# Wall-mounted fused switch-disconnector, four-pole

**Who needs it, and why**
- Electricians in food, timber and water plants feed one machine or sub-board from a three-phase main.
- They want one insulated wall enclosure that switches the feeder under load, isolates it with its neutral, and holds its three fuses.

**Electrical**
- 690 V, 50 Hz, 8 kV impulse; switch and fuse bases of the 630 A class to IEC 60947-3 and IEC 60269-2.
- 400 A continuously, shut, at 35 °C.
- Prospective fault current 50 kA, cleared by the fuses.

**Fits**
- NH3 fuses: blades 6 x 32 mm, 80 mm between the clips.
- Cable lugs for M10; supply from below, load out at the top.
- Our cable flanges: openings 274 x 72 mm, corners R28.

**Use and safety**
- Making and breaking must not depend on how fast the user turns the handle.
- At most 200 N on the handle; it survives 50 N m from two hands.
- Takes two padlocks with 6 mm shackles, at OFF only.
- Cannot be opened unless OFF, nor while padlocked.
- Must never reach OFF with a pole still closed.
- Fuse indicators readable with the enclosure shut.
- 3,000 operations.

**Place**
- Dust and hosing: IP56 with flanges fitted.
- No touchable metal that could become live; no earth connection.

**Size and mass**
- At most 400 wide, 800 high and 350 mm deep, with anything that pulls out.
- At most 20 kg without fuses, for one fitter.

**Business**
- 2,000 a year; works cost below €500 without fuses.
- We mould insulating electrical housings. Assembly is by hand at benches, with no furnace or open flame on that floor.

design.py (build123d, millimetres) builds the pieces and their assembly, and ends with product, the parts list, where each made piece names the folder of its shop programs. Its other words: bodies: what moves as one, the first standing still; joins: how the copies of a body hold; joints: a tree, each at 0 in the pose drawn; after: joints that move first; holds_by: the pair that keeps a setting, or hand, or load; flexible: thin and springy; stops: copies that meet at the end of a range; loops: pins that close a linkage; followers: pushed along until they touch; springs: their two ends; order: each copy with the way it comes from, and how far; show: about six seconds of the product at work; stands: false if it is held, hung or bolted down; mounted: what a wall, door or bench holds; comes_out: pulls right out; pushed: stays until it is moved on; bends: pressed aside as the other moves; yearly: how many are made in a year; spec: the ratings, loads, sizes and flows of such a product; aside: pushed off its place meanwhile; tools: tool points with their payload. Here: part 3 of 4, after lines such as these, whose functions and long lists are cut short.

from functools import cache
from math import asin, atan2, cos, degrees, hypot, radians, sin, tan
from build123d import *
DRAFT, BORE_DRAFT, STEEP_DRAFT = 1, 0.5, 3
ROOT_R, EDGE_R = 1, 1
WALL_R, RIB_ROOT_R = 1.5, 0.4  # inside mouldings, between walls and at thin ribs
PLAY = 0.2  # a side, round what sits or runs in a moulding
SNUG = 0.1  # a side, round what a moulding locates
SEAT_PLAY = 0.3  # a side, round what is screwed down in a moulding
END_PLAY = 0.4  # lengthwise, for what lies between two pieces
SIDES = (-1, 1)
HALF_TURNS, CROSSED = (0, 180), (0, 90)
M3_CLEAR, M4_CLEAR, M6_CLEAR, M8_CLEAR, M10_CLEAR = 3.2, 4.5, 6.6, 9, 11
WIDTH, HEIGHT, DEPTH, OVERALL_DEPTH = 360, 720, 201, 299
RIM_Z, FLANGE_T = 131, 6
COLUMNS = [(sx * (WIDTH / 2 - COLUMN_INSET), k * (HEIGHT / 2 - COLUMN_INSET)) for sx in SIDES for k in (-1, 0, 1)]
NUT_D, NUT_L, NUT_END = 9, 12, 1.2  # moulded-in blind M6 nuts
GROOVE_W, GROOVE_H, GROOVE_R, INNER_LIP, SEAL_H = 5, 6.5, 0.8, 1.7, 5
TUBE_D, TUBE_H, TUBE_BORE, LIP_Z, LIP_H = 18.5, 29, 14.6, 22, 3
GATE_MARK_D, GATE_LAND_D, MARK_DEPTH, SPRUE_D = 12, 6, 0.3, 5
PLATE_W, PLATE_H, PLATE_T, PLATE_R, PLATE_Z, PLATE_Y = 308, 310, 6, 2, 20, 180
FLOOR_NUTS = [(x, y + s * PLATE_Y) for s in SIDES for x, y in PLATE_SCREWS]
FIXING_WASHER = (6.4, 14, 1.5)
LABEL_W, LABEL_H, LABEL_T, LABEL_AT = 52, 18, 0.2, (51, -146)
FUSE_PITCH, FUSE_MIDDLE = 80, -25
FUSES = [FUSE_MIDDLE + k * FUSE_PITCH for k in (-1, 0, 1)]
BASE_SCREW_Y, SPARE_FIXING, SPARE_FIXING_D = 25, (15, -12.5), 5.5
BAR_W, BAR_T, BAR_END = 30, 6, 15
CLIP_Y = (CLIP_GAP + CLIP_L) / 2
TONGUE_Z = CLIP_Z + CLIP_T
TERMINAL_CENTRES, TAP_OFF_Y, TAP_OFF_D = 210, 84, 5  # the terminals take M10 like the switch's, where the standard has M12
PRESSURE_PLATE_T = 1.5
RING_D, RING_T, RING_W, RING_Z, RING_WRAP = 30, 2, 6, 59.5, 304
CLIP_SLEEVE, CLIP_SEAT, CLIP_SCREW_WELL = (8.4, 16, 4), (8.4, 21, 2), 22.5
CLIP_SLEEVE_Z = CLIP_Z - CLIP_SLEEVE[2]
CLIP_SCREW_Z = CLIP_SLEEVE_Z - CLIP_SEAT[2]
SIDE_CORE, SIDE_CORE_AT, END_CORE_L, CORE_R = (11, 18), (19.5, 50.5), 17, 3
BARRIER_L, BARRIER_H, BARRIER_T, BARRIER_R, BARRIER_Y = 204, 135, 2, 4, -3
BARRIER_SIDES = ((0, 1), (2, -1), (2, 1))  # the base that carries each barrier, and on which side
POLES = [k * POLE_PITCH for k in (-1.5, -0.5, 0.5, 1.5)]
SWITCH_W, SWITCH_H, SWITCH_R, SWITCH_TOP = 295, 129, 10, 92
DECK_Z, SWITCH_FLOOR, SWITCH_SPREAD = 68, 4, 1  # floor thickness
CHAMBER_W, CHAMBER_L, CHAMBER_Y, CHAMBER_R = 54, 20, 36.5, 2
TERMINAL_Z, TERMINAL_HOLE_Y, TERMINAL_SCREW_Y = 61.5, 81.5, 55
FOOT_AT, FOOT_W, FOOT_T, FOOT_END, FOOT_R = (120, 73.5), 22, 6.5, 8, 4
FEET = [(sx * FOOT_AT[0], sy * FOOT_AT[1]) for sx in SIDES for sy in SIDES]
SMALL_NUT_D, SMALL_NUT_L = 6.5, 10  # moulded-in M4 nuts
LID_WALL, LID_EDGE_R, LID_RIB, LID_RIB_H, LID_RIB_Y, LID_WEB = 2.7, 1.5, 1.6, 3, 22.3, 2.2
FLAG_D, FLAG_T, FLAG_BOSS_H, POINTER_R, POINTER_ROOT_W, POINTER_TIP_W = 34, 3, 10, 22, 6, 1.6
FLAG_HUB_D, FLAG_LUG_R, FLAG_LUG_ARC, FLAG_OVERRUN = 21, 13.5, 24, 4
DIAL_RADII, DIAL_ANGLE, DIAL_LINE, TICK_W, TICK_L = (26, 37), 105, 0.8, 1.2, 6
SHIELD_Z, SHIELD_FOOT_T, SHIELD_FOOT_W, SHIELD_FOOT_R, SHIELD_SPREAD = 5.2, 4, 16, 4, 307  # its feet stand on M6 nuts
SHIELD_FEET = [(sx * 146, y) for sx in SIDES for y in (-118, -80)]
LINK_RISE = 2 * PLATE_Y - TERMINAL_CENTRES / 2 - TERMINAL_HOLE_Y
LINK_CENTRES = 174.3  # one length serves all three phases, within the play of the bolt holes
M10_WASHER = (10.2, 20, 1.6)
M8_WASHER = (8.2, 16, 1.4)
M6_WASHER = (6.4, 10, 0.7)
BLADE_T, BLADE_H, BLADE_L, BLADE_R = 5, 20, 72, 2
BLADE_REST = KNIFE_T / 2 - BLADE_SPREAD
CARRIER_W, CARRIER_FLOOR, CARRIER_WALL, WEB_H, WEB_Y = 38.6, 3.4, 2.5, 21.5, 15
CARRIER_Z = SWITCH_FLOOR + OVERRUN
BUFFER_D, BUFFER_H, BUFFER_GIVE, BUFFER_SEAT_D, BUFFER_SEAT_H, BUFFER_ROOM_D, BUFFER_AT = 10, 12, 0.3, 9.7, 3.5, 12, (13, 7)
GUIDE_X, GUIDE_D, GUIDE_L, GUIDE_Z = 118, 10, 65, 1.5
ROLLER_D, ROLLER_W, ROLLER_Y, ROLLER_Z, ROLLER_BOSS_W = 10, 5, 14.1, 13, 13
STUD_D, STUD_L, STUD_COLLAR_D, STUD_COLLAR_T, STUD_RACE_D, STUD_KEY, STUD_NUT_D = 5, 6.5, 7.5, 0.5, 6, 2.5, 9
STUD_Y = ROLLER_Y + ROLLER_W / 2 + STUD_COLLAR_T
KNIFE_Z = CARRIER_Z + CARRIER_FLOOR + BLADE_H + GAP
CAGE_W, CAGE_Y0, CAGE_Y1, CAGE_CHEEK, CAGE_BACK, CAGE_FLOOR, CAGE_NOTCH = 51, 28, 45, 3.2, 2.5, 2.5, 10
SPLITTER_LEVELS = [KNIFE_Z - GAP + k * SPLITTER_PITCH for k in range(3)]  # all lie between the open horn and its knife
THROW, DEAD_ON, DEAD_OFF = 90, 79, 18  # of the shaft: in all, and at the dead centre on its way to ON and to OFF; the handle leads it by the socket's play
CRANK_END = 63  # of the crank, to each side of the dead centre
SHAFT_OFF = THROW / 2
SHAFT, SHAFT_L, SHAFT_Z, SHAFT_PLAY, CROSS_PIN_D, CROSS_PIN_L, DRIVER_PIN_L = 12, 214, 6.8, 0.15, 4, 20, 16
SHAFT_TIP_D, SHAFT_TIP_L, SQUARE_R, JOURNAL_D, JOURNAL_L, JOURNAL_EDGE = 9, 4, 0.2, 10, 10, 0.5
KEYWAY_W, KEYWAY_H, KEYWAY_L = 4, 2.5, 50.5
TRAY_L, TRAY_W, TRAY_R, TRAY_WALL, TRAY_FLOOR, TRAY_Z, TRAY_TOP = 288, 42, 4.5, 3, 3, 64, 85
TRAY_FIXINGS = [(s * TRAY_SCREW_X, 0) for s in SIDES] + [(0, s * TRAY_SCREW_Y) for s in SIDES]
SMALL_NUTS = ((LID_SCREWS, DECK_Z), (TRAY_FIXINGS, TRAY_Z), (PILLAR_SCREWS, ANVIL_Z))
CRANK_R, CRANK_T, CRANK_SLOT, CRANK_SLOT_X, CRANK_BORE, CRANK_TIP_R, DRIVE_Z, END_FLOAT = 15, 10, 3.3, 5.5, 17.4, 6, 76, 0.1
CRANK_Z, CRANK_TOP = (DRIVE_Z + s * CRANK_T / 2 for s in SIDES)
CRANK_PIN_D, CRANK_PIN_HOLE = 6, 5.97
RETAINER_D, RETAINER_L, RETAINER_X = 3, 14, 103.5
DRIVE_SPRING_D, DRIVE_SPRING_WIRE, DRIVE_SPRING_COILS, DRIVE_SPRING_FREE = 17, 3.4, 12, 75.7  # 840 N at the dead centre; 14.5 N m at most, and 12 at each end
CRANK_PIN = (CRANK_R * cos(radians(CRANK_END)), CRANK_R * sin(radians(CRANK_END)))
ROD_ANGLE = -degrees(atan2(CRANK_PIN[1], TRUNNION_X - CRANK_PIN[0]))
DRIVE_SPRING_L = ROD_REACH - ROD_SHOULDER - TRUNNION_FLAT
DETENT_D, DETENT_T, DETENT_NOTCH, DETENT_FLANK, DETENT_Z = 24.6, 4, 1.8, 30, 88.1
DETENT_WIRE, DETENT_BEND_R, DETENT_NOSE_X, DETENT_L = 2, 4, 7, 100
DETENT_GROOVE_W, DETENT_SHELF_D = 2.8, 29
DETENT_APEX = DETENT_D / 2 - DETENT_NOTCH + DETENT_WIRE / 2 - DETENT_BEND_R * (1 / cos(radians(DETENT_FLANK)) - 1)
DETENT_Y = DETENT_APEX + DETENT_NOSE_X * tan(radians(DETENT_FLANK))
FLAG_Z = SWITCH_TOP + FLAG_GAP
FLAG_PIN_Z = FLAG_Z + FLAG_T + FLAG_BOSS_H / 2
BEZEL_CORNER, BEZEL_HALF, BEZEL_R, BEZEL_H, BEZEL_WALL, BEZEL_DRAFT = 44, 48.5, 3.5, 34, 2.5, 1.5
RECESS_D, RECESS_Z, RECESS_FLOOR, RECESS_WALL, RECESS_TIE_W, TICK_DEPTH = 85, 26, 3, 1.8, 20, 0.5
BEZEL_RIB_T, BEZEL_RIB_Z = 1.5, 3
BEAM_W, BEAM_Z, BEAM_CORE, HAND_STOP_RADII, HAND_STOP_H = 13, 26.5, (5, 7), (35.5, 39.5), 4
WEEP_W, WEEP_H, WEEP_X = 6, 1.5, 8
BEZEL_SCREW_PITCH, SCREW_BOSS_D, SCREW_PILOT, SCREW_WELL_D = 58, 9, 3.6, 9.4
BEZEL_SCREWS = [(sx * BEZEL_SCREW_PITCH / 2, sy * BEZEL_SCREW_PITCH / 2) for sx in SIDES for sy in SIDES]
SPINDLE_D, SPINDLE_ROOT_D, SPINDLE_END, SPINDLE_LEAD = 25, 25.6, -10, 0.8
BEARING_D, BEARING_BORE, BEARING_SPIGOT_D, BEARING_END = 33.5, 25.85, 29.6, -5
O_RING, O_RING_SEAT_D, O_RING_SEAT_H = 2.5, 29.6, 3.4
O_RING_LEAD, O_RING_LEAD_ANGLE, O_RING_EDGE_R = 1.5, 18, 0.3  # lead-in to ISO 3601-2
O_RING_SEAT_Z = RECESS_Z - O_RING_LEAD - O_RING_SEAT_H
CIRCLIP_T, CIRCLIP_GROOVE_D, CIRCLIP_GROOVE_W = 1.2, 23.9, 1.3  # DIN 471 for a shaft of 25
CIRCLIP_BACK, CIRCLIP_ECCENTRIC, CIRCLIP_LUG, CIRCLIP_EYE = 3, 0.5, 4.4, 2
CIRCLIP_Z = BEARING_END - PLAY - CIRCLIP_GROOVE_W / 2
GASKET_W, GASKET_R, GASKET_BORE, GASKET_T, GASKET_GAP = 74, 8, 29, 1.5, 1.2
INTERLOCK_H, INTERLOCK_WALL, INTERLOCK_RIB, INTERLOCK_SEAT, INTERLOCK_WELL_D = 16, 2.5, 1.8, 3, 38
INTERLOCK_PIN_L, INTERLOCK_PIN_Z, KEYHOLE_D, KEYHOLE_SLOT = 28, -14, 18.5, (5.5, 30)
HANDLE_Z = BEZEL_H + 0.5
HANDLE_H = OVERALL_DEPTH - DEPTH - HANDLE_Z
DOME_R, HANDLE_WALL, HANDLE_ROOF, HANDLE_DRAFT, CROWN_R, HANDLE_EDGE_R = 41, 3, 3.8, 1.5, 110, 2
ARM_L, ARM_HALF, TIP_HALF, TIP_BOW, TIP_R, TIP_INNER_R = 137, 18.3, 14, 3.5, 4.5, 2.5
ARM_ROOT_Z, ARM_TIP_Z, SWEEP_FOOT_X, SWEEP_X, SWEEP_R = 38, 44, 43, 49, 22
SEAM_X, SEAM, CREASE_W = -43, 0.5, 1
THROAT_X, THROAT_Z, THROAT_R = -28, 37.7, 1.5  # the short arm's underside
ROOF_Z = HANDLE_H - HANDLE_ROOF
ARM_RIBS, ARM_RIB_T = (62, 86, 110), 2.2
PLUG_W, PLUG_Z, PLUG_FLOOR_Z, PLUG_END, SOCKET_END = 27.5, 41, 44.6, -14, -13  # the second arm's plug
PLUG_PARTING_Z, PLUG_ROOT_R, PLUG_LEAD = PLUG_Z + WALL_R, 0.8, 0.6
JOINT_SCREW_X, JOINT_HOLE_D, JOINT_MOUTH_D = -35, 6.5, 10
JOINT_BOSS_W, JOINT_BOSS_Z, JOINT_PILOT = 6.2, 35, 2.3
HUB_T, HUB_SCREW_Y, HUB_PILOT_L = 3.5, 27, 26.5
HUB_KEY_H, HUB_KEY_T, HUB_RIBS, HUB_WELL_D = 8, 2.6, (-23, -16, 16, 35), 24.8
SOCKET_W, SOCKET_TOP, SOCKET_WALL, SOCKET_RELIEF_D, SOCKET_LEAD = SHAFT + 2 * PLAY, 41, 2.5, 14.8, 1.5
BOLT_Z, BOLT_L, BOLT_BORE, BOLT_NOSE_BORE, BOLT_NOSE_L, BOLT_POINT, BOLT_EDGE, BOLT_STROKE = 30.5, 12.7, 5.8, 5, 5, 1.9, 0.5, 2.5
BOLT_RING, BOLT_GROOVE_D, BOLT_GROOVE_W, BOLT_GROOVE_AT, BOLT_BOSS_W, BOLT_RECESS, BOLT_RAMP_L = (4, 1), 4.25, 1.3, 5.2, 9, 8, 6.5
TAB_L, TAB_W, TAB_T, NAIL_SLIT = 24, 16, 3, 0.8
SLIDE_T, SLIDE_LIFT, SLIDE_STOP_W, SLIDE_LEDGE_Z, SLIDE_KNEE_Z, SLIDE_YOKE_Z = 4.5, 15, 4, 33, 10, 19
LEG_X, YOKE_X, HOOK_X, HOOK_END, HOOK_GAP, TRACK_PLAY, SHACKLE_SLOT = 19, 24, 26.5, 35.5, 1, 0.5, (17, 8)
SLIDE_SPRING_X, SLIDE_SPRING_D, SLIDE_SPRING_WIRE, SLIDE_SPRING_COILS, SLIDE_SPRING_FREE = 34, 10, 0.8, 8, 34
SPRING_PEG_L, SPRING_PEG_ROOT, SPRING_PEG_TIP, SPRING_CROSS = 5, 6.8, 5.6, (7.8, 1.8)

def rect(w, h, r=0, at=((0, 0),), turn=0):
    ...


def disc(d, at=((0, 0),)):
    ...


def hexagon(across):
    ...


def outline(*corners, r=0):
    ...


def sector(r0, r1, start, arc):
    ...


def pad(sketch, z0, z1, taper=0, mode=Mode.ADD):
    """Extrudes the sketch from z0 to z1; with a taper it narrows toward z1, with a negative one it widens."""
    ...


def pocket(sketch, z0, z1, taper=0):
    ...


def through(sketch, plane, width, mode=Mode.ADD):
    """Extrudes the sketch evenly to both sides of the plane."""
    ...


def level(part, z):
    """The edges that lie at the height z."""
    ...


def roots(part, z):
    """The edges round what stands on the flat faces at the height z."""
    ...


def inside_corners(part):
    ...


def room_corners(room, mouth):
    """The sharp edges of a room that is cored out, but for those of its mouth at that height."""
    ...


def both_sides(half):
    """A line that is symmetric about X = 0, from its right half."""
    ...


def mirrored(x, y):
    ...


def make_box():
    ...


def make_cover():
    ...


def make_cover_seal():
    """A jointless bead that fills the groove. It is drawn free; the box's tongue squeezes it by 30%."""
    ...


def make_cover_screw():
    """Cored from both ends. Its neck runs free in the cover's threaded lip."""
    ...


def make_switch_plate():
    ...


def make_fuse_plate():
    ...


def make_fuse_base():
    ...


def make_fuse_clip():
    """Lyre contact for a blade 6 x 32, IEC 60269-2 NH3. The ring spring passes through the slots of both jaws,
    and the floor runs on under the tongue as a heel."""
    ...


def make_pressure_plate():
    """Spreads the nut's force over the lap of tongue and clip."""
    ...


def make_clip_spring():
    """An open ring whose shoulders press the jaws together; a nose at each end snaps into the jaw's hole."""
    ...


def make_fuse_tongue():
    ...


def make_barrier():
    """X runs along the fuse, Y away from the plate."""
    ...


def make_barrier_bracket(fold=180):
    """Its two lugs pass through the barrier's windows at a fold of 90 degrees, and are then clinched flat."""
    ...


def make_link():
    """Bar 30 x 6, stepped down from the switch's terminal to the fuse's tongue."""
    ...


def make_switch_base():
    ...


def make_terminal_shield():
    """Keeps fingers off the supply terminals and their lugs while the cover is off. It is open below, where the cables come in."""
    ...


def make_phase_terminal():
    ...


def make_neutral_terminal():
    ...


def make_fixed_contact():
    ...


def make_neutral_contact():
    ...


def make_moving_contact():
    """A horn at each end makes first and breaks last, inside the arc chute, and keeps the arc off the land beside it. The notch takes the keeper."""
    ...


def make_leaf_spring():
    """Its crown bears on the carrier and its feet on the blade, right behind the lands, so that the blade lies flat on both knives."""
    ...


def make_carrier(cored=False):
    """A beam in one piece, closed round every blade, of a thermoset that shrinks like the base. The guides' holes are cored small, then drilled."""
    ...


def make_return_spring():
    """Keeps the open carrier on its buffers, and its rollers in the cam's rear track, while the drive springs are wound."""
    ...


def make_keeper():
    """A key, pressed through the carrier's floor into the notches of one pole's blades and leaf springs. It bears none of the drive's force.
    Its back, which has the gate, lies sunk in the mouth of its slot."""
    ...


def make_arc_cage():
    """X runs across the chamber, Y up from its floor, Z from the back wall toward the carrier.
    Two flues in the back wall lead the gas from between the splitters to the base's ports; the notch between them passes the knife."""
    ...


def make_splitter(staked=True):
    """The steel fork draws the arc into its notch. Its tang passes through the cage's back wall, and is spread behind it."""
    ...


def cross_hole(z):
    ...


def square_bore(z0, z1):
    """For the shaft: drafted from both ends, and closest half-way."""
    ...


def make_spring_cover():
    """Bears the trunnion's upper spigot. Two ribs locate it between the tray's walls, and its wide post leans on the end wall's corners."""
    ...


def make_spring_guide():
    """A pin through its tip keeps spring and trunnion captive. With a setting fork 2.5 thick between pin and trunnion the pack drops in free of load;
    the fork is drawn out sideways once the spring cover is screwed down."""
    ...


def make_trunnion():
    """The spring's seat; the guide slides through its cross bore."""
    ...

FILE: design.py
def make_detent_cam():
    """Its notches hold shaft and handle at ON and at OFF, where the crank leaves them free. Its hub keeps the crank down.
    The springs' noses run between its shelf and the lid, so that the wires cannot roll over."""
    top, nose = SWITCH_TOP - LID_WALL - PLAY, DETENT_BEND_R + DETENT_WIRE / 2
    apex = DETENT_APEX - DETENT_WIRE / 2 / cos(radians(DETENT_FLANK))
    with BuildSketch() as notch:
        add(outline((apex, 0), *[(apex + DETENT_NOSE_X * tan(radians(DETENT_FLANK)), s * DETENT_NOSE_X) for s in SIDES]))
        fillet(notch.vertices().sort_by(Axis.X)[0], nose)
    with BuildSketch() as plan:
        Circle(DETENT_D / 2)
        with PolarLocations(0, 360 // THROW, -SHAFT_OFF):
            add(notch.sketch, mode=Mode.SUBTRACT)
        fillet(plan.vertices().filter_by(lambda v: hypot(v.X, v.Y) > DETENT_D / 2 - SNUG), CHAMBER_R)
    with BuildPart() as cam:
        pad(plan.sketch, top - DETENT_T, top, BORE_DRAFT)
        pad(disc(DETENT_SHELF_D), top - DETENT_T, DETENT_Z - DETENT_WIRE / 2 - PLAY, DRAFT)
        pad(disc(FLAG_HUB_D - ROOT_R), top - DETENT_T, CRANK_TOP + PLAY, BORE_DRAFT)
        square_bore(CRANK_TOP + PLAY, top)
    return cam.part


def make_detent_spring():
    """A wire whose ends lie in the two spring covers, under the lid, with a nose in its middle."""
    half = [(DETENT_NOSE_X, DETENT_Y), (DETENT_L / 2, DETENT_Y)]
    with BuildPart() as spring:
        with BuildLine() as line:
            FilletPolyline(*both_sides(half)[:2], (0, DETENT_APEX), *half, radius=DETENT_BEND_R)
        sweep(Plane.YZ.offset(-DETENT_L / 2) * disc(DETENT_WIRE, [(DETENT_Y, 0)]), line.wire())
    return spring.part


def make_position_flag(drilled=True):
    foot, top = SWITCH_TOP - LID_WALL, FLAG_Z + FLAG_T + FLAG_BOSS_H
    pointer = [(EDGE_R - FLAG_D / 2, POINTER_ROOT_W / 2), (-POINTER_R, POINTER_TIP_W / 2)]
    with BuildSketch() as dial:
        Circle(FLAG_D / 2)
        add(outline(*pointer, *[(x, -y) for x, y in reversed(pointer)]))
    with BuildPart() as flag:
        pad(dial.sketch, FLAG_Z, FLAG_Z + FLAG_T, DRAFT)
        pad(disc(FLAG_HUB_D), FLAG_Z, foot, BORE_DRAFT)
        pad(disc(FLAG_HUB_D), FLAG_Z + FLAG_T, top, BORE_DRAFT)
        fillet(roots(flag, FLAG_Z) + roots(flag, FLAG_Z + FLAG_T), ROOT_R / 2)
        pad(sector(SHAFT / 2, FLAG_LUG_R, -FLAG_LUG_ARC / 2, FLAG_LUG_ARC), FLAG_Z, foot, DRAFT)
        square_bore(foot, top)
        if drilled:
            cross_hole(FLAG_PIN_Z)
    return flag.part


def coil_spring(d, wire, length):
    """The room that the coils fill as fitted."""
    with BuildPart() as spring:
        pad(disc(d), 0, length)
        pocket(disc(d - 2 * wire), 0, length)
    return spring.part


def make_drive_spring():
    return coil_spring(DRIVE_SPRING_D, DRIVE_SPRING_WIRE, DRIVE_SPRING_L)


# Handle

def cushion(x, y, bow_x, bow_y, r):
    """A rectangle with its corners at x, y, whose sides bow out to bow_x and bow_y."""
    with BuildSketch() as sketch:
        with BuildLine():
            for s in SIDES:
                ThreePointArc((s * x, -s * y), (s * bow_x, 0), (s * x, s * y))
                ThreePointArc((s * x, s * y), (0, s * bow_y), (-s * x, s * y))
        make_face()
        fillet(sketch.vertices(), r)
    return sketch.sketch


def bezel_plan(inset, r):
    return cushion(BEZEL_CORNER - inset, BEZEL_CORNER - inset, BEZEL_HALF - inset, BEZEL_HALF - inset, r)


def handle_plan(inset, r):
    return cushion(ARM_L - inset, TIP_HALF - inset, ARM_L + TIP_BOW - inset, ARM_HALF - inset, r)

def make_bezel():
    under, roof, tick = RECESS_Z - RECESS_FLOOR, BEZEL_H - BEZEL_WALL, (RECESS_D / 2 + BEZEL_HALF) / 2
    with BuildSketch() as ties:
        with PolarLocations(hypot(*BEZEL_SCREWS[0]), len(BEZEL_SCREWS), 45):
            for s in SIDES:
                Rectangle(BEZEL_CORNER, BEZEL_RIB_T, 45 * s, align=(Align.MIN, Align.CENTER))
    with BuildSketch() as stops:
        # The hub's beam swings between the ends of two ribs
        Circle(HAND_STOP_RADII[1])
        Circle(HAND_STOP_RADII[0], mode=Mode.SUBTRACT)
        add(rect(DOME_R, DOME_R, at=[(s * (DOME_R + BEAM_W) / 2,) * 2 for s in SIDES]), mode=Mode.INTERSECT)
    with BuildPart() as room:
        pad(bezel_plan(BEZEL_WALL, BEZEL_R / 2), 0, roof, BEZEL_DRAFT)
        pocket(ties.sketch, roof, BEZEL_RIB_Z, BORE_DRAFT)
        pocket(disc(RECESS_D + 2 * RECESS_WALL), roof, under, DRAFT)
        for turn in CROSSED:
            pocket(rect(2 * BEZEL_HALF, RECESS_TIE_W, turn=turn), roof, under, DRAFT)
    with BuildSketch() as track:
        # The padlock slide's legs run in two arcs; its hooks find the notches only at OFF
        Circle(HOOK_X + TRACK_PLAY)
        Circle(LEG_X - TRACK_PLAY, mode=Mode.SUBTRACT)
        add(rect(RECESS_D, RECESS_D, at=[((RECESS_D - SLIDE_T) / 2 - TRACK_PLAY, (SLIDE_T - RECESS_D) / 2 + TRACK_PLAY)]), mode=Mode.INTERSECT)
        add(rect(HOOK_END - HOOK_X + TRACK_PLAY, SLIDE_T + TRACK_PLAY, at=[((HOOK_END + HOOK_X + TRACK_PLAY) / 2, 0)]))
        add(track.sketch, rotation=180)
    with BuildPart() as bezel:
        pad(bezel_plan(0, BEZEL_R), 0, BEZEL_H, BEZEL_DRAFT)
        fillet(level(bezel, BEZEL_H), EDGE_R)
        add(room.part, mode=Mode.SUBTRACT)
        pad(disc(SCREW_BOSS_D, BEZEL_SCREWS), roof, GASKET_GAP, BORE_DRAFT)
        pocket(disc(RECESS_D), BEZEL_H, RECESS_Z, DRAFT)
        pad(disc(BEARING_D), under, GASKET_GAP, BORE_DRAFT)
        fillet(level(bezel, RECESS_Z) + roots(bezel, under), ROOT_R)
        pad(stops.sketch, RECESS_Z, RECESS_Z + HAND_STOP_H, DRAFT)
        fillet(roots(bezel, RECESS_Z), ROOT_R / 2)
        pad(disc(BEARING_SPIGOT_D), GASKET_GAP, BEARING_END, BORE_DRAFT)
        pocket(disc(BEARING_BORE), RECESS_Z, BEARING_END, BORE_DRAFT)
        pocket(disc(O_RING_SEAT_D), RECESS_Z, O_RING_SEAT_Z)
        pocket(disc(O_RING_SEAT_D), RECESS_Z - O_RING_LEAD, RECESS_Z, -O_RING_LEAD_ANGLE)
        fillet([level(bezel, z).sort_by_distance((0, 0, z))[0] for z in (RECESS_Z - O_RING_LEAD, RECESS_Z)], O_RING_EDGE_R)
        pocket(disc(SCREW_PILOT, BEZEL_SCREWS), GASKET_GAP, under, BORE_DRAFT)
        pocket(track.sketch, under, RECESS_Z)
        # Rain that runs in through the tracks stays outside the gasket, and leaves by two notches
        pocket(rect(WEEP_W, 4 * BEZEL_WALL, at=[(s * WEEP_X, -BEZEL_HALF) for s in SIDES]), 0, WEEP_H, STEEP_DRAFT)
        # Ticks for ON, at the top, and OFF
        for at, turn in zip(((-tick, 0), (0, tick)), CROSSED):
            pocket(rect(2 * TICK_L, TICK_W, at=[at], turn=turn), BEZEL_H, BEZEL_H - TICK_DEPTH)
    return bezel.part


def make_bezel_gasket():
    """Drawn free; the bezel's bearing and bosses squeeze it by 20%."""
    with BuildPart() as gasket:
        with BuildSketch():
            RectangleRounded(GASKET_W, GASKET_W, GASKET_R)
            Circle(GASKET_BORE / 2, mode=Mode.SUBTRACT)
            add(disc(M4_CLEAR, BEZEL_SCREWS), mode=Mode.SUBTRACT)
        extrude(amount=GASKET_T)
    return gasket.part


def make_interlock_plate():
    """Clamps bezel and gasket from inside. The shaft's cross pin passes its keyhole only at OFF."""
    inside, boss = GASKET_W - 2 * INTERLOCK_WALL, SCREW_WELL_D + 2 * INTERLOCK_RIB
    with BuildSketch() as cells:
        Rectangle(inside, inside)
        Circle(INTERLOCK_WELL_D / 2 + INTERLOCK_WALL, mode=Mode.SUBTRACT)
        for turn in CROSSED:
            Rectangle(inside, INTERLOCK_RIB, turn, mode=Mode.SUBTRACT)
        with GridLocations(BEZEL_SCREW_PITCH + boss, BEZEL_SCREW_PITCH + boss, 2, 2):
            RectangleRounded(2 * boss, 2 * boss, boss / 2, mode=Mode.SUBTRACT)
    with BuildPart() as plate:
        pad(rect(GASKET_W, GASKET_W, GASKET_R), INTERLOCK_H, 0, DRAFT)
        fillet(level(plate, 0), EDGE_R)
        pocket(cells.sketch, INTERLOCK_H, INTERLOCK_WALL, BORE_DRAFT)
        pocket(disc(INTERLOCK_WELL_D), INTERLOCK_H, INTERLOCK_WALL, DRAFT)
        fillet(inside_corners(plate), ROOT_R)
        pocket(disc(SCREW_WELL_D, BEZEL_SCREWS), 0, INTERLOCK_H - INTERLOCK_SEAT, DRAFT)
        fillet(inside_corners(plate), SEAT_PLAY)
        pocket(disc(M4_CLEAR, BEZEL_SCREWS), INTERLOCK_H - INTERLOCK_SEAT, INTERLOCK_H)
        pocket(disc(KEYHOLE_D), 0, INTERLOCK_WALL)
        pocket(rect(*KEYHOLE_SLOT, ROOT_R, turn=SHAFT_OFF), 0, INTERLOCK_WALL)
    return plate.part


@cache
def handle_bar():
    """Both arms as one solid bar with a crowned face."""
    with BuildPart() as bar:
        pad(handle_plan(0, TIP_R), 0, HANDLE_H + 1, HANDLE_DRAFT)
        through(disc(2 * CROWN_R, [(0, HANDLE_H - CROWN_R)]), Plane.YZ, WIDTH, Mode.INTERSECT)
        fillet(bar.faces().sort_by(Axis.Z)[-1].edges(), HANDLE_EDGE_R)
    return bar.part


@cache
def handle_channel():
    """The room inside the bar, open toward the cover and divided by ribs."""
    ribs = [(s * x, 0) for x in ARM_RIBS for s in SIDES]
    with BuildPart() as channel:
        pad(handle_plan(HANDLE_WALL, TIP_INNER_R), 0, ROOF_Z, HANDLE_DRAFT)
        pocket(rect(ARM_RIB_T, 2 * DOME_R, at=ribs), ROOF_Z, 0, BORE_DRAFT)
    return channel.part


def handle_side():
    """The long arm sweeps down to the bezel; the short one stands out over the dome."""
    tip, top = ARM_L + TIP_BOW, HANDLE_H + 1
    with BuildSketch() as side:
        with BuildLine():
            FilletPolyline((SWEEP_FOOT_X, 0), (SWEEP_X, ARM_ROOT_Z), (tip, ARM_TIP_Z), radius=SWEEP_R)
            Polyline((tip, ARM_TIP_Z), (tip, top), (SEAM_X, top), (SEAM_X, ARM_ROOT_Z))
            FilletPolyline((SEAM_X, ARM_ROOT_Z), (THROAT_X, THROAT_Z), (THROAT_X, 0), radius=THROAT_R)
            Line((THROAT_X, 0), (SWEEP_FOOT_X, 0))
        make_face()
    return side.sketch


def lengthwise(section, x0, x1, taper):
    """The section, drawn out from x0 to x1 and narrowing as it goes."""
    with BuildPart() as bar:
        pad(section, x0, x1, taper)
    return Plane.YZ * bar.part


def plug(play, end):
    """The second arm's tapered plug; without play, its socket in the short arm."""
    half, top = PLUG_W / 2 - play, ROOF_Z - play
    with BuildSketch() as section:
        add(outline(*both_sides([(half, PLUG_Z), (half - (top - PLUG_Z) * tan(radians(DRAFT)), top)])))
        fillet(section.vertices(), WALL_R)
    with BuildPart() as bar:
        add(lengthwise(section.sketch, SEAM_X - SEAM, end, BORE_DRAFT))
        fillet(bar.faces().sort_by(Axis.X)[-1].edges(), PLUG_ROOT_R)
    return bar.part


def handle_room():
    """The hollow of dome and long arm. The arm's walls run on through the dome, where the hub's frame bears on them."""
    throat, socket, floor = THROAT_X + ARM_RIB_T, SOCKET_END + ARM_RIB_T, PLUG_Z - HANDLE_WALL
    lean = floor * tan(radians(DRAFT))
    side = outline((throat - lean, 0), (2 * ARM_L, 0), (2 * ARM_L, ROOF_Z), (socket + lean, ROOF_Z), (socket, floor), (throat, floor))
    with BuildPart() as cheeks:
        Sphere(DOME_R - HANDLE_WALL, arc_size1=0, align=None)
        pocket(rect(2 * DOME_R, 2 * ARM_HALF - EDGE_R, at=[(THROAT_X + DOME_R, 0)]), 0, DOME_R, -BORE_DRAFT)
        pocket(disc(SCREW_BOSS_D, mirrored(0, HUB_SCREW_Y)), 0, DOME_R, -BORE_DRAFT)
        fillet(room_corners(cheeks, 0), ROOT_R)
    with BuildPart() as room:
        add(handle_channel())
        through(side, Plane.XZ, 2 * DOME_R, Mode.INTERSECT)
        pocket(rect(HANDLE_WALL / 2, 2 * DOME_R, at=[(DOME_R, 0)]), 0, ROOF_Z, -DRAFT)
        fillet(room_corners(room, 0), WALL_R)
        add(cheeks.part)
    return room.part


def make_handle(drilled=True):
    joint, boss_h = [(JOINT_SCREW_X, 0)], PLUG_Z - JOINT_BOSS_Z
    wall, blade = ARM_HALF - HANDLE_WALL, SLIDE_T / 2 + PLAY
    boss = rect(JOINT_BOSS_W, boss_h, HANDLE_EDGE_R, [(0, JOINT_BOSS_Z + boss_h / 2)])
    crease = rect(2 * DOME_R, 2 * HANDLE_ROOF, at=[(0, HANDLE_H)]) - disc(2 * CROWN_R, [(0, HANDLE_H - CROWN_R - MARK_DEPTH)])
    with BuildPart() as handle:
        add(handle_bar())
        through(handle_side(), Plane.XZ, 2 * DOME_R, Mode.INTERSECT)
        Sphere(DOME_R, arc_size1=0, align=None)
        fillet(inside_corners(handle), ROOT_R)
        through(crease, Plane.YZ, CREASE_W, Mode.SUBTRACT)
        add(handle_room(), mode=Mode.SUBTRACT)
        pocket(disc(SCREW_PILOT, mirrored(0, HUB_SCREW_Y)), 0, HUB_PILOT_L, BORE_DRAFT)
        # A screw, reached through the roof, clamps the second arm's plug to the floor of the socket
        add(plug(0, SOCKET_END), mode=Mode.SUBTRACT)
        chamfer(handle.faces().sort_by(Axis.X)[0].inner_wires().edges(), PLUG_LEAD)
        add(lengthwise(boss, THROAT_X, JOINT_SCREW_X - JOINT_BOSS_W / 2, DRAFT))
        pocket(disc(JOINT_HOLE_D, joint), HANDLE_H, ROOF_Z - ROOT_R, DRAFT)
        pocket(disc(JOINT_MOUTH_D, joint), HANDLE_H, HANDLE_H - HANDLE_WALL, 45)
        if drilled:
            pocket(disc(JOINT_PILOT, joint), ROOF_Z, JOINT_BOSS_Z)
        # Two ribs guide the padlock slide; its window leaves a slit for a fingernail along the upper edge
        pad(rect(ARM_RIB_T, wall - blade, at=[(TAB_L + SLIDE_STOP_W / 2, s * (wall + blade) / 2) for s in SIDES]), ROOF_Z, SLIDE_LEDGE_Z, BORE_DRAFT)
        rib_roots = inside_corners(handle).filter_by_position(Axis.X, TAB_L + END_PLAY, TAB_L + SLIDE_STOP_W).filter_by(Axis.X, reverse=True)
        fillet(rib_roots.filter_by_position(Axis.Z, SLIDE_LEDGE_Z + ROOT_R, HANDLE_H), RIB_ROOT_R)
        pocket(rect(TAB_L + 2 * SEAT_PLAY, TAB_W + 2 * SEAT_PLAY + NAIL_SLIT, at=[(TAB_L / 2, NAIL_SLIT / 2)]), HANDLE_H, ROOF_Z, DRAFT)
        # A flat seat and a cross for the slide's spring
        pocket(disc(SLIDE_SPRING_D + PLAY, [(SLIDE_SPRING_X, 0)]), ROOF_Z, ROOF_Z - WALL_R, -DRAFT)
        for turn in CROSSED:
            pad(rect(*SPRING_CROSS, at=[(SLIDE_SPRING_X, 0)], turn=turn), ROOF_Z, ROOF_Z - SPRING_PEG_L, DRAFT)
    return handle.part


def extension_room():
    with BuildPart() as room:
        add(handle_channel())
        pocket(rect(2 * ARM_L, 2 * DOME_R, at=[(SEAM_X - SEAM - HANDLE_WALL + ARM_L, 0)]), HANDLE_H, 0, BORE_DRAFT)
        fillet(room_corners(room, 0), WALL_R)
    return room.part


def make_handle_extension():
    """The second arm, for work with both hands."""
    tip, seam, top = -ARM_L - TIP_BOW, SEAM_X - SEAM, HANDLE_H + 1
    side = outline((tip, ARM_TIP_Z), (seam, ARM_ROOT_Z), (SEAM_X - SEAM / 2, PLUG_PARTING_Z), (seam, top), (tip, top))
    hollow = PLUG_END - HANDLE_WALL - SEAM_X
    with BuildPart() as arm:
        add(handle_bar())
        through(side, Plane.XZ, 2 * DOME_R, Mode.INTERSECT)
        add(extension_room(), mode=Mode.SUBTRACT)
        add(plug(SNUG, SOCKET_END))
        fillet(inside_corners(arm), PLUG_ROOT_R)
        for z in (PLUG_Z, ROOF_Z):
            pocket(rect(-2 * PLUG_END, 2 * DOME_R), PLUG_PARTING_Z, z, -DRAFT)
        pocket(rect(hollow, PLUG_W - 2 * HANDLE_WALL - EDGE_R, CORE_R, [(SEAM_X + hollow / 2, 0)]), ROOF_Z, PLUG_FLOOR_Z, BORE_DRAFT)
        fillet(level(arm, PLUG_FLOOR_Z), ROOT_R)
        pocket(disc(M3_CLEAR, [(JOINT_SCREW_X, 0)]), PLUG_Z, PLUG_FLOOR_Z, -DRAFT)
    return arm.part


def bolt_bore(end):
    """The lock bolt's stepped bore, from the socket's corner out along the beam."""
    step = LEG_X - BOLT_L + BOLT_NOSE_L - PLAY
    with BuildPart() as bore:
        add(lengthwise(disc(BOLT_NOSE_BORE, [(0, BOLT_Z)]), SHAFT / 2, step, 0))
        add(lengthwise(disc(BOLT_BORE, [(0, BOLT_Z)]), step, LEG_X, 0))
        add(lengthwise(disc(BOLT_BORE, [(0, BOLT_Z)]), LEG_X, end, -BORE_DRAFT))
    return bore.part


def hub_socket():
    """Drives the shaft by its corners, and is relieved between them to even out the wall. A key runs its whole length:
    unless handle and shaft stand alike, it meets the shaft's end and holds the cover off further than the screws reach."""
    key = Rot(0, 0, SHAFT_OFF) * rect(2 * (KEYWAY_H - END_PLAY), KEYWAY_W - 2 * END_PLAY, at=[(SHAFT / 2 - PLAY, 0)])
    with BuildPart() as socket:
        pad(rect(SOCKET_W, SOCKET_W, SQUARE_R, turn=SHAFT_OFF), SOCKET_TOP, SPINDLE_END, -BORE_DRAFT)
        pad(disc(SOCKET_RELIEF_D), SPINDLE_END, RECESS_Z, BORE_DRAFT)
        pad(disc(SOCKET_RELIEF_D + 2 * SOCKET_LEAD), SPINDLE_END, SPINDLE_END + SOCKET_LEAD, 45)
        pocket(key, SOCKET_TOP, SPINDLE_END + SOCKET_LEAD, BORE_DRAFT)
    return socket.part


def make_handle_hub():
    """Closes the dome, and a ribbed frame takes the handle's torque. Its spindle runs in the bezel and slips over the shaft as the cover goes on.
    A hollow beam under the disc strikes the bezel's stops, and backs the padlock slide right down to its notches."""
    under, key_top = HANDLE_Z - HUB_T, HANDLE_Z + HUB_KEY_H
    first, *_, middle, last = HUB_RIBS
    slot, cap = (HOOK_END - LEG_X + 2 * END_PLAY, SLIDE_T + 2 * PLAY), SOCKET_W + 2 * SOCKET_WALL
    well = RECESS_Z + HANDLE_WALL
    with BuildSketch() as cells:
        add(handle_plan(HANDLE_WALL + SNUG + HUB_KEY_T, TIP_INNER_R))
        add(rect(HUB_KEY_T, 2 * DOME_R, at=[(x, 0) for x in HUB_RIBS]), mode=Mode.SUBTRACT)
        add(rect(DOME_R, SLIDE_T + 2 * ROOT_R, at=mirrored(middle + HUB_KEY_T + DOME_R / 2, 0)))
    with BuildSketch() as frame:
        add(handle_plan(HANDLE_WALL + SNUG, TIP_INNER_R))
        add(rect(last - first + HUB_KEY_T, 2 * DOME_R, at=[((first + last) / 2, 0)]), mode=Mode.INTERSECT)
        add(cells.sketch, mode=Mode.SUBTRACT)
        fillet(frame.vertices(), ROOT_R)
    with BuildSketch() as beam:
        add(rect(2 * DOME_R, BEAM_W) & disc(2 * DOME_R - HANDLE_WALL))
        Circle(BEARING_D / 2 + ROOT_R / 2)
        fillet(beam.vertices().filter_by(lambda v: abs(v.Y) > 1), ROOT_R / 2)
    with BuildPart() as hub:
        pad(disc(2 * DOME_R), HANDLE_Z, under, DRAFT)
        pad(frame.sketch, HANDLE_Z, key_top, HANDLE_DRAFT)
        pad(beam.sketch, under, BEAM_Z, DRAFT)
        pad(disc(BEARING_D), BEAM_Z, RECESS_Z)
        fillet(roots(hub, under), ROOT_R)
        pad(disc(SPINDLE_ROOT_D), RECESS_Z, SPINDLE_END, BORE_DRAFT)
        chamfer(level(hub, SPINDLE_END), SPINDLE_LEAD)
        through(disc(BEARING_D) - disc(CIRCLIP_GROOVE_D), Plane.XY.offset(CIRCLIP_Z), CIRCLIP_GROOVE_W, Mode.SUBTRACT)
        # In the well stand a cap, which closes the socket against rain, and the lock bolt's boss
        pocket(disc(HUB_WELL_D), HANDLE_Z, well, DRAFT)
        pad(rect(cap, cap, SOCKET_WALL, turn=SHAFT_OFF), well, SOCKET_TOP + SOCKET_WALL, DRAFT)
        pad(rect(middle, BOLT_BOSS_W, at=[(middle / 2, 0)]), well, HANDLE_Z, DRAFT)
        # A post guides the padlock slide's leg above the recess for the bolt
        pad(rect(HUB_T, SLIDE_T, at=[(LEG_X - END_PLAY - HUB_T / 2, 0)]), HANDLE_Z, HANDLE_Z + SLIDE_KNEE_Z - END_PLAY, BORE_DRAFT)
        add(hub_socket(), mode=Mode.SUBTRACT)
        add(bolt_bore(2 * DOME_R), mode=Mode.SUBTRACT)
        pocket(disc(M4_CLEAR, mirrored(0, HUB_SCREW_Y)), under, HANDLE_Z)
        pocket(rect(*slot, ROOT_R / 2, mirrored((HOOK_END + LEG_X) / 2, 0)), HANDLE_Z, BEAM_Z, -BORE_DRAFT)
        pocket(rect(*BEAM_CORE, ROOT_R, [(HUB_T / 2 - LEG_X, 0)]), RECESS_Z, under, BORE_DRAFT)
    return hub.part


def make_lock_bolt():
    """Lies across the hub; Z counts from its tail. The padlock slide holds its point in the shaft's groove, so that a padlocked cover stays on.
    With the slide home, the groove's flank pushes it back. It is plastic, since nothing that conducts may pass the cover."""
    with BuildPart() as bolt:
        pad(disc(BOLT_BORE - PLAY), 0, BOLT_L - BOLT_NOSE_L)
        pad(disc(BOLT_NOSE_BORE - PLAY), 0, BOLT_L)
        chamfer(level(bolt, 0), BOLT_EDGE)
        chamfer(level(bolt, BOLT_L), BOLT_POINT)
        through(disc(BOLT_BORE) - disc(BOLT_GROOVE_D), Plane.XY.offset(BOLT_GROOVE_AT), BOLT_GROOVE_W, Mode.SUBTRACT)
    return bolt.part


def make_padlock_slide():
    """Pulled out at OFF, it bares a slot for padlocks, draws its two hooks into the bezel's notches, and drives the lock bolt in by a ramp.
    X runs along the handle, Y out of it."""
    hook = RECESS_Z - RECESS_FLOOR - HANDLE_Z - HOOK_GAP
    toe, stop, tab = hook - SLIDE_LIFT - HOOK_GAP, ROOF_Z - SLIDE_LIFT, HANDLE_H - PLAY - TAB_T / 2
    ledge, shoulder = SLIDE_SPRING_X + SLIDE_SPRING_D / 2, TAB_L + SLIDE_STOP_W
    tail = [(0, SLIDE_YOKE_Z), (-YOKE_X, SLIDE_YOKE_Z), (-YOKE_X, -SLIDE_LIFT - END_PLAY), (-HOOK_END, -SLIDE_LIFT - END_PLAY), (-HOOK_END, toe), (-LEG_X, toe)]
    back, (low, high) = LEG_X + BOLT_STROKE + SNUG, (BOLT_Z - HANDLE_Z + s * BOLT_RECESS / 2 for s in SIDES)
    arch = [*both_sides([(LEG_X, SLIDE_KNEE_Z)]), (LEG_X, high + BOLT_STROKE), (back, high), (back, low), (LEG_X, low - BOLT_RAMP_L)]
    foot = [(LEG_X, toe), (HOOK_END, toe), (HOOK_END, hook), (HOOK_X, hook), (HOOK_X, 0), (ledge, 0), (ledge, SLIDE_LEDGE_Z)]
    peg = [(SLIDE_SPRING_X - x, SLIDE_LEDGE_Z + y) for x, y in both_sides([(SPRING_PEG_TIP / 2, SPRING_PEG_L), (SPRING_PEG_ROOT / 2, 0)])]
    head = [(shoulder, SLIDE_LEDGE_Z), (shoulder, stop), (TAB_L, stop), (TAB_L, tab), (0, tab)]
    with BuildPart() as slide:
        with BuildSketch():
            add(outline(*tail, *arch, *foot, *peg, *head, r=ROOT_R / 2))
            with Locations((TAB_L / 2, HANDLE_H - SLIDE_LIFT + SHACKLE_SLOT[1] / 2)):
                SlotOverall(*SHACKLE_SLOT, mode=Mode.SUBTRACT)
        extrude(amount=SLIDE_T / 2, both=True)
        for s in SIDES:
            pad(rect(TAB_L, TAB_T, at=[(TAB_L / 2, tab)]), 0, s * TAB_W / 2, DRAFT)
    return slide.part


def make_slide_spring():
    return coil_spring(SLIDE_SPRING_D, SLIDE_SPRING_WIRE, ROOF_Z - SLIDE_LEDGE_Z)


# Bought parts

PAN_HEADS = {2.9: (5.5, 2.4), 3.5: (6.6, 2.9), 4: (8, 3.1), 4.2: (8, 3.5), 6: (12, 4.6)}
HEXAGONS = {6: (10, 5.2), 8: (13, 6.8), 10: (16, 8.4)}


def pan_screw(d, length):
    head, high = PAN_HEADS[d]
    with BuildPart() as screw:
        pad(disc(head), 0, high)
        fillet(level(screw, high), high / 2)
        pad(disc(d), 0, -length)
        for turn in CROSSED:
            pocket(rect(d, d / 5, turn=turn), high, high / 2)
    return screw.part


def cheese_screw(d, length, head, high):
    with BuildPart() as screw:
        pad(disc(head), 0, high)
        fillet(level(screw, high), 0.6)
        pad(disc(d), 0, -length)
        pocket(rect(head, 1.6), high, high - 1.6)
    return screw.part


def hex_head(across, high):
    with BuildPart() as head:
        pad(disc(across * 1.16), 0, high)
        chamfer(head.edges().filter_by(GeomType.CIRCLE), across * 0.07)
        pad(hexagon(across), 0, high, mode=Mode.INTERSECT)
    return head.part


def hex_bolt(d, length, high):
    with BuildPart() as bolt:
        add(hex_head(HEXAGONS[d][0], high))
        pad(disc(d), 0, -length)
        chamfer(level(bolt, -length), 0.6)
    return bolt.part


def cap_screw(d, length, head, key):
    with BuildPart() as screw:
        pad(disc(head), 0, d)
        pad(disc(d), 0, -length)
        pocket(hexagon(key), d, d / 2)
    return screw.part


def hex_nut(d):
    with BuildPart() as nut:
        add(hex_head(*HEXAGONS[d]))
        pocket(disc(d), 0, HEXAGONS[d][1])
    return nut.part


def sleeve(bore, d, length):
    """A washer, or a slotted pin as fitted: free, such a pin is 0.3 to 0.6 larger than its hole (ISO 8752)."""
    with BuildPart() as piece:
        pad(disc(d), 0, length)
        pocket(disc(bore), 0, length)
    return piece.part


def blind_nut(bore, d, length):
    with BuildPart() as nut:
        pad(disc(d), 0, length)
        pocket(disc(bore), NUT_END, length)
    return nut.part


def dowel(d, length):
    with BuildPart() as pin:
        pad(disc(d), 0, length)
        chamfer(pin.edges().filter_by(GeomType.CIRCLE), d / 10)
    return pin.part


def rubber_buffer():
    with BuildPart() as piece:
        pad(disc(BUFFER_D), 0, BUFFER_H)
        fillet(piece.edges().filter_by(GeomType.CIRCLE), EDGE_R / 2)
    return piece.part


def follower_stud():
    """Z counts from its collar's seat toward the thread's end, where the key goes in."""
    with BuildPart() as stud:
        pad(disc(STUD_D), 0, STUD_L)
        pad(disc(STUD_RACE_D), 0, -ROLLER_W)
        for z in (0, -ROLLER_W):
            pad(disc(STUD_COLLAR_D), z, z - STUD_COLLAR_T)
        pocket(hexagon(STUD_KEY), STUD_L, STUD_L - STUD_KEY)
    return stud.part


def follower_roller():
    with BuildPart() as roller:
        pad(disc(ROLLER_D), -STUD_COLLAR_T, -STUD_COLLAR_T - ROLLER_W)
        chamfer(roller.edges().filter_by(GeomType.CIRCLE), PLAY)
        pocket(disc(STUD_RACE_D + SNUG / 2), 0, -ROLLER_W)
        pocket(disc(STUD_COLLAR_D + PLAY), SNUG - ROLLER_W, -STUD_COLLAR_T - ROLLER_W)
    return roller.part


def o_ring(bore, cord):
    """Drawn free; the hub's is squeezed by 19%, the lock bolt's by 22%."""
    with BuildPart() as ring:
        Torus((bore + cord) / 2, cord / 2)
    return ring.part


def circlip():
    lugs = [(s * (CIRCLIP_LUG + CIRCLIP_T) / 2, (CIRCLIP_GROOVE_D + CIRCLIP_LUG) / 2 - CIRCLIP_ECCENTRIC) for s in SIDES]
    with BuildPart() as clip:
        with BuildSketch():
            add(disc(CIRCLIP_GROOVE_D + 2 * (CIRCLIP_BACK - CIRCLIP_ECCENTRIC), [(0, -CIRCLIP_ECCENTRIC)]))
            add(rect(CIRCLIP_LUG, CIRCLIP_LUG, EDGE_R, lugs))
            Circle(CIRCLIP_GROOVE_D / 2, mode=Mode.SUBTRACT)
            Rectangle(CIRCLIP_T, CIRCLIP_GROOVE_D, align=(Align.CENTER, Align.MIN), mode=Mode.SUBTRACT)
            add(disc(CIRCLIP_EYE, lugs), mode=Mode.SUBTRACT)
        extrude(amount=CIRCLIP_T)
    return clip.part


def label():
    with BuildPart() as piece:
        pad(rect(LABEL_W, LABEL_H, 1), 0, LABEL_T)
    return piece.part


# Places

WALL = Plane((0, 0, HEIGHT / 2), x_dir=(1, 0, 0), z_dir=(0, -1, 0)).location
SWITCH = WALL * Pos(0, -PLATE_Y, PLATE_Z)
DRIVE = SWITCH * Rot(0, 0, SHAFT_OFF)
CRANK = SWITCH * Rot(0, 0, CRANK_END)
CARRIER = SWITCH * Pos(0, 0, CARRIER_Z)
BEZEL = WALL * Pos(0, -PLATE_Y, DEPTH)
HANDLE = BEZEL * Pos(0, 0, HANDLE_Z)
ON_EDGE = Plane.YZ.location
UPRIGHT = Plane.XZ.location
BOLT = BEZEL * Pos(LEG_X + BOLT_STROKE, 0, BOLT_Z) * Rot(0, -90, 0)

BASES = [WALL * Pos(x, PLATE_Y, PLATE_Z) for x in FUSES]
CLIPS = [base * Rot(0, 0, turn) for base in BASES for turn in HALF_TURNS]
BRACKETS = [BASES[n] * Rot(0, 0, 0 if s > 0 else 180) for n, s in BARRIER_SIDES]
FIXINGS = [SWITCH * Pos(x, y) for x, y in FEET] + [base * Pos(0, s * BASE_SCREW_Y) for base in BASES for s in SIDES]
LINKS = [SWITCH * Pos((a + b) / 2, TERMINAL_HOLE_Y + LINK_RISE / 2, TERMINAL_Z + BAR_T) * Rot(0, 0, degrees(atan2(a - b, LINK_RISE))) * Pos(0, -LINK_CENTRES / 2)
         for a, b in zip(POLES, FUSES)]
LINK_BOLTS = [SWITCH * Pos(x, TERMINAL_HOLE_Y, TERMINAL_Z) for x in POLES[:3]] + [base * Pos(0, -TERMINAL_CENTRES / 2, TONGUE_Z) for base in BASES]
SHIELD_FIXINGS = [SWITCH * Pos(x, y) for x, y in SHIELD_FEET]
BREAKS = [SWITCH * Pos(x, 0) * Rot(0, 0, turn) for x in POLES for turn in HALF_TURNS]
BLADES = [place * Pos(BLADE_REST, 0, CARRIER_Z + CARRIER_FLOOR) * ON_EDGE for place in BREAKS]
WINGS = [SWITCH * Rot(0, 0, turn) for turn in HALF_TURNS]
RODS = [wing * Pos(*CRANK_PIN, DRIVE_Z) * Rot(0, 0, ROD_ANGLE) for wing in WINGS]
STUDS = [wing * Pos(0, STUD_Y, CARRIER_Z + ROLLER_Z) * Rot(-90, 0, 0) for wing in WINGS]
TRAY_SCREWS = [SWITCH * Pos(x, y, TRAY_Z + TRAY_FLOOR) for x, y in TRAY_FIXINGS]

if __name__ == "__main__":
    cover_screw, fuse_base, fuse_clip, clip_spring, fuse_tongue = make_cover_screw(), make_fuse_base(), make_fuse_clip(), make_clip_spring(), make_fuse_tongue()
    pressure_plate, barrier, barrier_bracket, link = make_pressure_plate(), make_barrier(), make_barrier_bracket(), make_link()
    phase_terminal, neutral_terminal, fixed_contact, neutral_contact = make_phase_terminal(), make_neutral_terminal(), make_fixed_contact(), make_neutral_contact()
    blade, leaf_spring = make_moving_contact(), make_leaf_spring()
    keeper, arc_cage, splitter, buffer = make_keeper(), make_arc_cage(), make_splitter(), rubber_buffer()

    spring_cover, spring_guide, trunnion, drive_spring = make_spring_cover(), make_spring_guide(), make_trunnion(), make_drive_spring()
    return_spring, detent_spring = make_return_spring(), make_detent_spring()
    stud, roller, insert_m5, pillar_screw = follower_stud(), follower_roller(), sleeve(STUD_D, STUD_NUT_D, STUD_L), pan_screw(4, 12)
    insert_m6, insert_m4 = blind_nut(6, NUT_D, NUT_L), blind_nut(4, SMALL_NUT_D, SMALL_NUT_L)
    plate_screw, fixing_screw, fixing_washer, fixing_nut = cheese_screw(6, 16, 10, 3.9), pan_screw(6, 20), sleeve(*FIXING_WASHER), hex_nut(6)
    clip_screw, clip_washer, clip_seat, clip_sleeve, clip_nut = cap_screw(8, 25, 13, 6), sleeve(*M8_WASHER), sleeve(*CLIP_SEAT), sleeve(*CLIP_SLEEVE), hex_nut(8)
    link_bolt, link_washer, link_nut = hex_bolt(10, 25, 6.4), sleeve(*M10_WASHER), hex_nut(10)
    terminal_screw, terminal_washer = pan_screw(6, 16), sleeve(*M6_WASHER)
    lid_screw, tray_screw, spring_cover_screw, handle_screw = pan_screw(4, 25), pan_screw(4, 10), pan_screw(4, 16), pan_screw(4.2, 22)
    guide_pin, crank_pin = dowel(GUIDE_D, GUIDE_L), dowel(CRANK_PIN_D, CRANK_T)
    retaining_pin, shield_screw = sleeve(1.8, RETAINER_D, RETAINER_L), pan_screw(6, 25)

    assembly = Compound(children=[
        WALL * make_box(),  # Box-1
        *[WALL * Pos(x, y, PLATE_Z - PLATE_T - NUT_L) * insert_m6 for x, y in FLOOR_NUTS],  # Insert M6
        WALL * Pos(0, 0, RIM_Z) * make_cover(),  # Cover-1
        WALL * Pos(0, 0, RIM_Z + GROOVE_H - SEAL_H) * make_cover_seal(),  # Cover seal-1
        *[WALL * Pos(x, y, RIM_Z + TUBE_H) * cover_screw for x, y in COLUMNS],  # Cover screw
        SWITCH * Pos(0, 0, -PLATE_T) * make_switch_plate(),  # Switch plate-1
        WALL * Pos(0, PLATE_Y, PLATE_Z - PLATE_T) * make_fuse_plate(),  # Fuse plate-1
        *[WALL * Pos(x, y, PLATE_Z) * Rot(0, 0, 120) * plate_screw for x, y in FLOOR_NUTS],  # Plate screw
        SWITCH * Pos(*LABEL_AT) * label(),  # Rating label-1
        *[place * Pos(0, 0, FOOT_T) * fixing_washer for place in FIXINGS],  # Fixing washer
        *[place * Pos(0, 0, FOOT_T + FIXING_WASHER[2]) * fixing_screw for place in FIXINGS],  # Fixing screw
        *[place * Pos(0, 0, -PLATE_T) * Rot(180, 0, 0) * fixing_nut for place in FIXINGS],  # Fixing nut
        *[place * Pos(0, 0, -PLATE_T) * Rot(180, 0, 0) * shield_screw for place in SHIELD_FIXINGS],  # Shield screw
        *[place * fixing_nut for place in SHIELD_FIXINGS],  # Fixing nut
        SWITCH * make_terminal_shield(),  # Terminal shield-1
        *[place * Pos(0, 0, SHIELD_Z + SHIELD_FOOT_T) * fixing_washer for place in SHIELD_FIXINGS],  # Fixing washer
        *[place * Pos(0, 0, SHIELD_Z + SHIELD_FOOT_T + FIXING_WASHER[2]) * fixing_nut for place in SHIELD_FIXINGS],  # Fixing nut

        *[place * fuse_base for place in BASES],  # Fuse base
        *[place * Pos(0, CLIP_Y) * fuse_clip for place in CLIPS],  # Fuse clip
        *[place * Pos(0, CLIP_Y, RING_Z) * UPRIGHT * clip_spring for place in CLIPS],  # Clip spring
        *[place * Pos(0, 0, TONGUE_Z) * fuse_tongue for place in CLIPS],  # Fuse tongue
        *[place * Pos(0, CLIP_Y, TONGUE_Z + BAR_T) * pressure_plate for place in CLIPS],  # Pressure plate
        *[place * Pos(0, CLIP_Y, CLIP_SLEEVE_Z) * clip_sleeve for place in CLIPS],  # Clip sleeve
        *[place * Pos(0, CLIP_Y, CLIP_SCREW_Z) * clip_seat for place in CLIPS],  # Clip seat washer
        *[place * Pos(0, CLIP_Y, CLIP_SCREW_Z) * Rot(180, 0, 0) * clip_washer for place in CLIPS],  # Clip washer
        *[place * Pos(0, CLIP_Y, CLIP_SCREW_Z - M8_WASHER[2]) * Rot(180, 0, 0) * clip_screw for place in CLIPS],  # Clip screw
        *[place * Pos(0, CLIP_Y, TONGUE_Z + BAR_T + PRESSURE_PLATE_T) * clip_nut for place in CLIPS],  # Clip nut
        *[place * barrier_bracket for place in BRACKETS],  # Barrier bracket
        *[place * Pos((FUSE_PITCH - BARRIER_T) / 2, 0) * ON_EDGE * barrier for place in BASES],  # Barrier

        *[place * link for place in LINKS],  # Link
        *[place * Pos(0, 0, -M10_WASHER[2]) * Rot(180, 0, 0) * link_bolt for place in LINK_BOLTS],  # Link bolt
        *[place * Pos(0, 0, z) * link_washer for z in (2 * BAR_T, -M10_WASHER[2]) for place in LINK_BOLTS],  # Link washer
        *[place * Pos(0, 0, 2 * BAR_T + M10_WASHER[2]) * link_nut for place in LINK_BOLTS],  # Link nut

        SWITCH * make_switch_base(),  # Switch base-1
        *[place * Pos(0, TERMINAL_SCREW_Y, TERMINAL_Z - NUT_L) * insert_m6 for place in BREAKS],  # Insert M6
        *[SWITCH * Pos(x, y, z - SMALL_NUT_L) * insert_m4 for places, z in SMALL_NUTS for x, y in places],  # Insert M4
        *[place * Pos(0, 0, TERMINAL_Z) * phase_terminal for place in BREAKS[:6]],  # Phase terminal
        *[place * Pos(0, 0, TERMINAL_Z) * neutral_terminal for place in BREAKS[6:]],  # Neutral terminal
        *[place * Pos(0, 0, KNIFE_Z) * fixed_contact for place in BREAKS[:6]],  # Fixed contact
        *[place * Pos(0, 0, KNIFE_Z) * neutral_contact for place in BREAKS[6:]],  # Neutral contact
        *[place * Pos(0, TERMINAL_SCREW_Y, TERMINAL_Z + BAR_T) * terminal_washer for place in BREAKS],  # Terminal washer
        *[place * Pos(0, TERMINAL_SCREW_Y, TERMINAL_Z + BAR_T + M6_WASHER[2]) * terminal_screw for place in BREAKS],  # Terminal screw
        *[place * Pos(0, CAGE_Y1, SWITCH_FLOOR) * UPRIGHT * arc_cage for place in BREAKS],  # Arc cage
        *[place * Pos(0, CAGE_Y1 - CAGE_BACK, z) * splitter for place in BREAKS for z in SPLITTER_LEVELS],  # Splitter
        *[wing * Pos(GUIDE_X, 0, GUIDE_Z) * guide_pin for wing in WINGS],  # Guide pin
        CARRIER * make_carrier(),  # Carrier-1
        *[place * blade for place in BLADES],  # Moving contact
        *[place * Pos(0, 0, BLADE_T) * leaf_spring for place in BLADES],  # Leaf spring
        *[CARRIER * Pos(x, 0) * keeper for x in POLES],  # Keeper
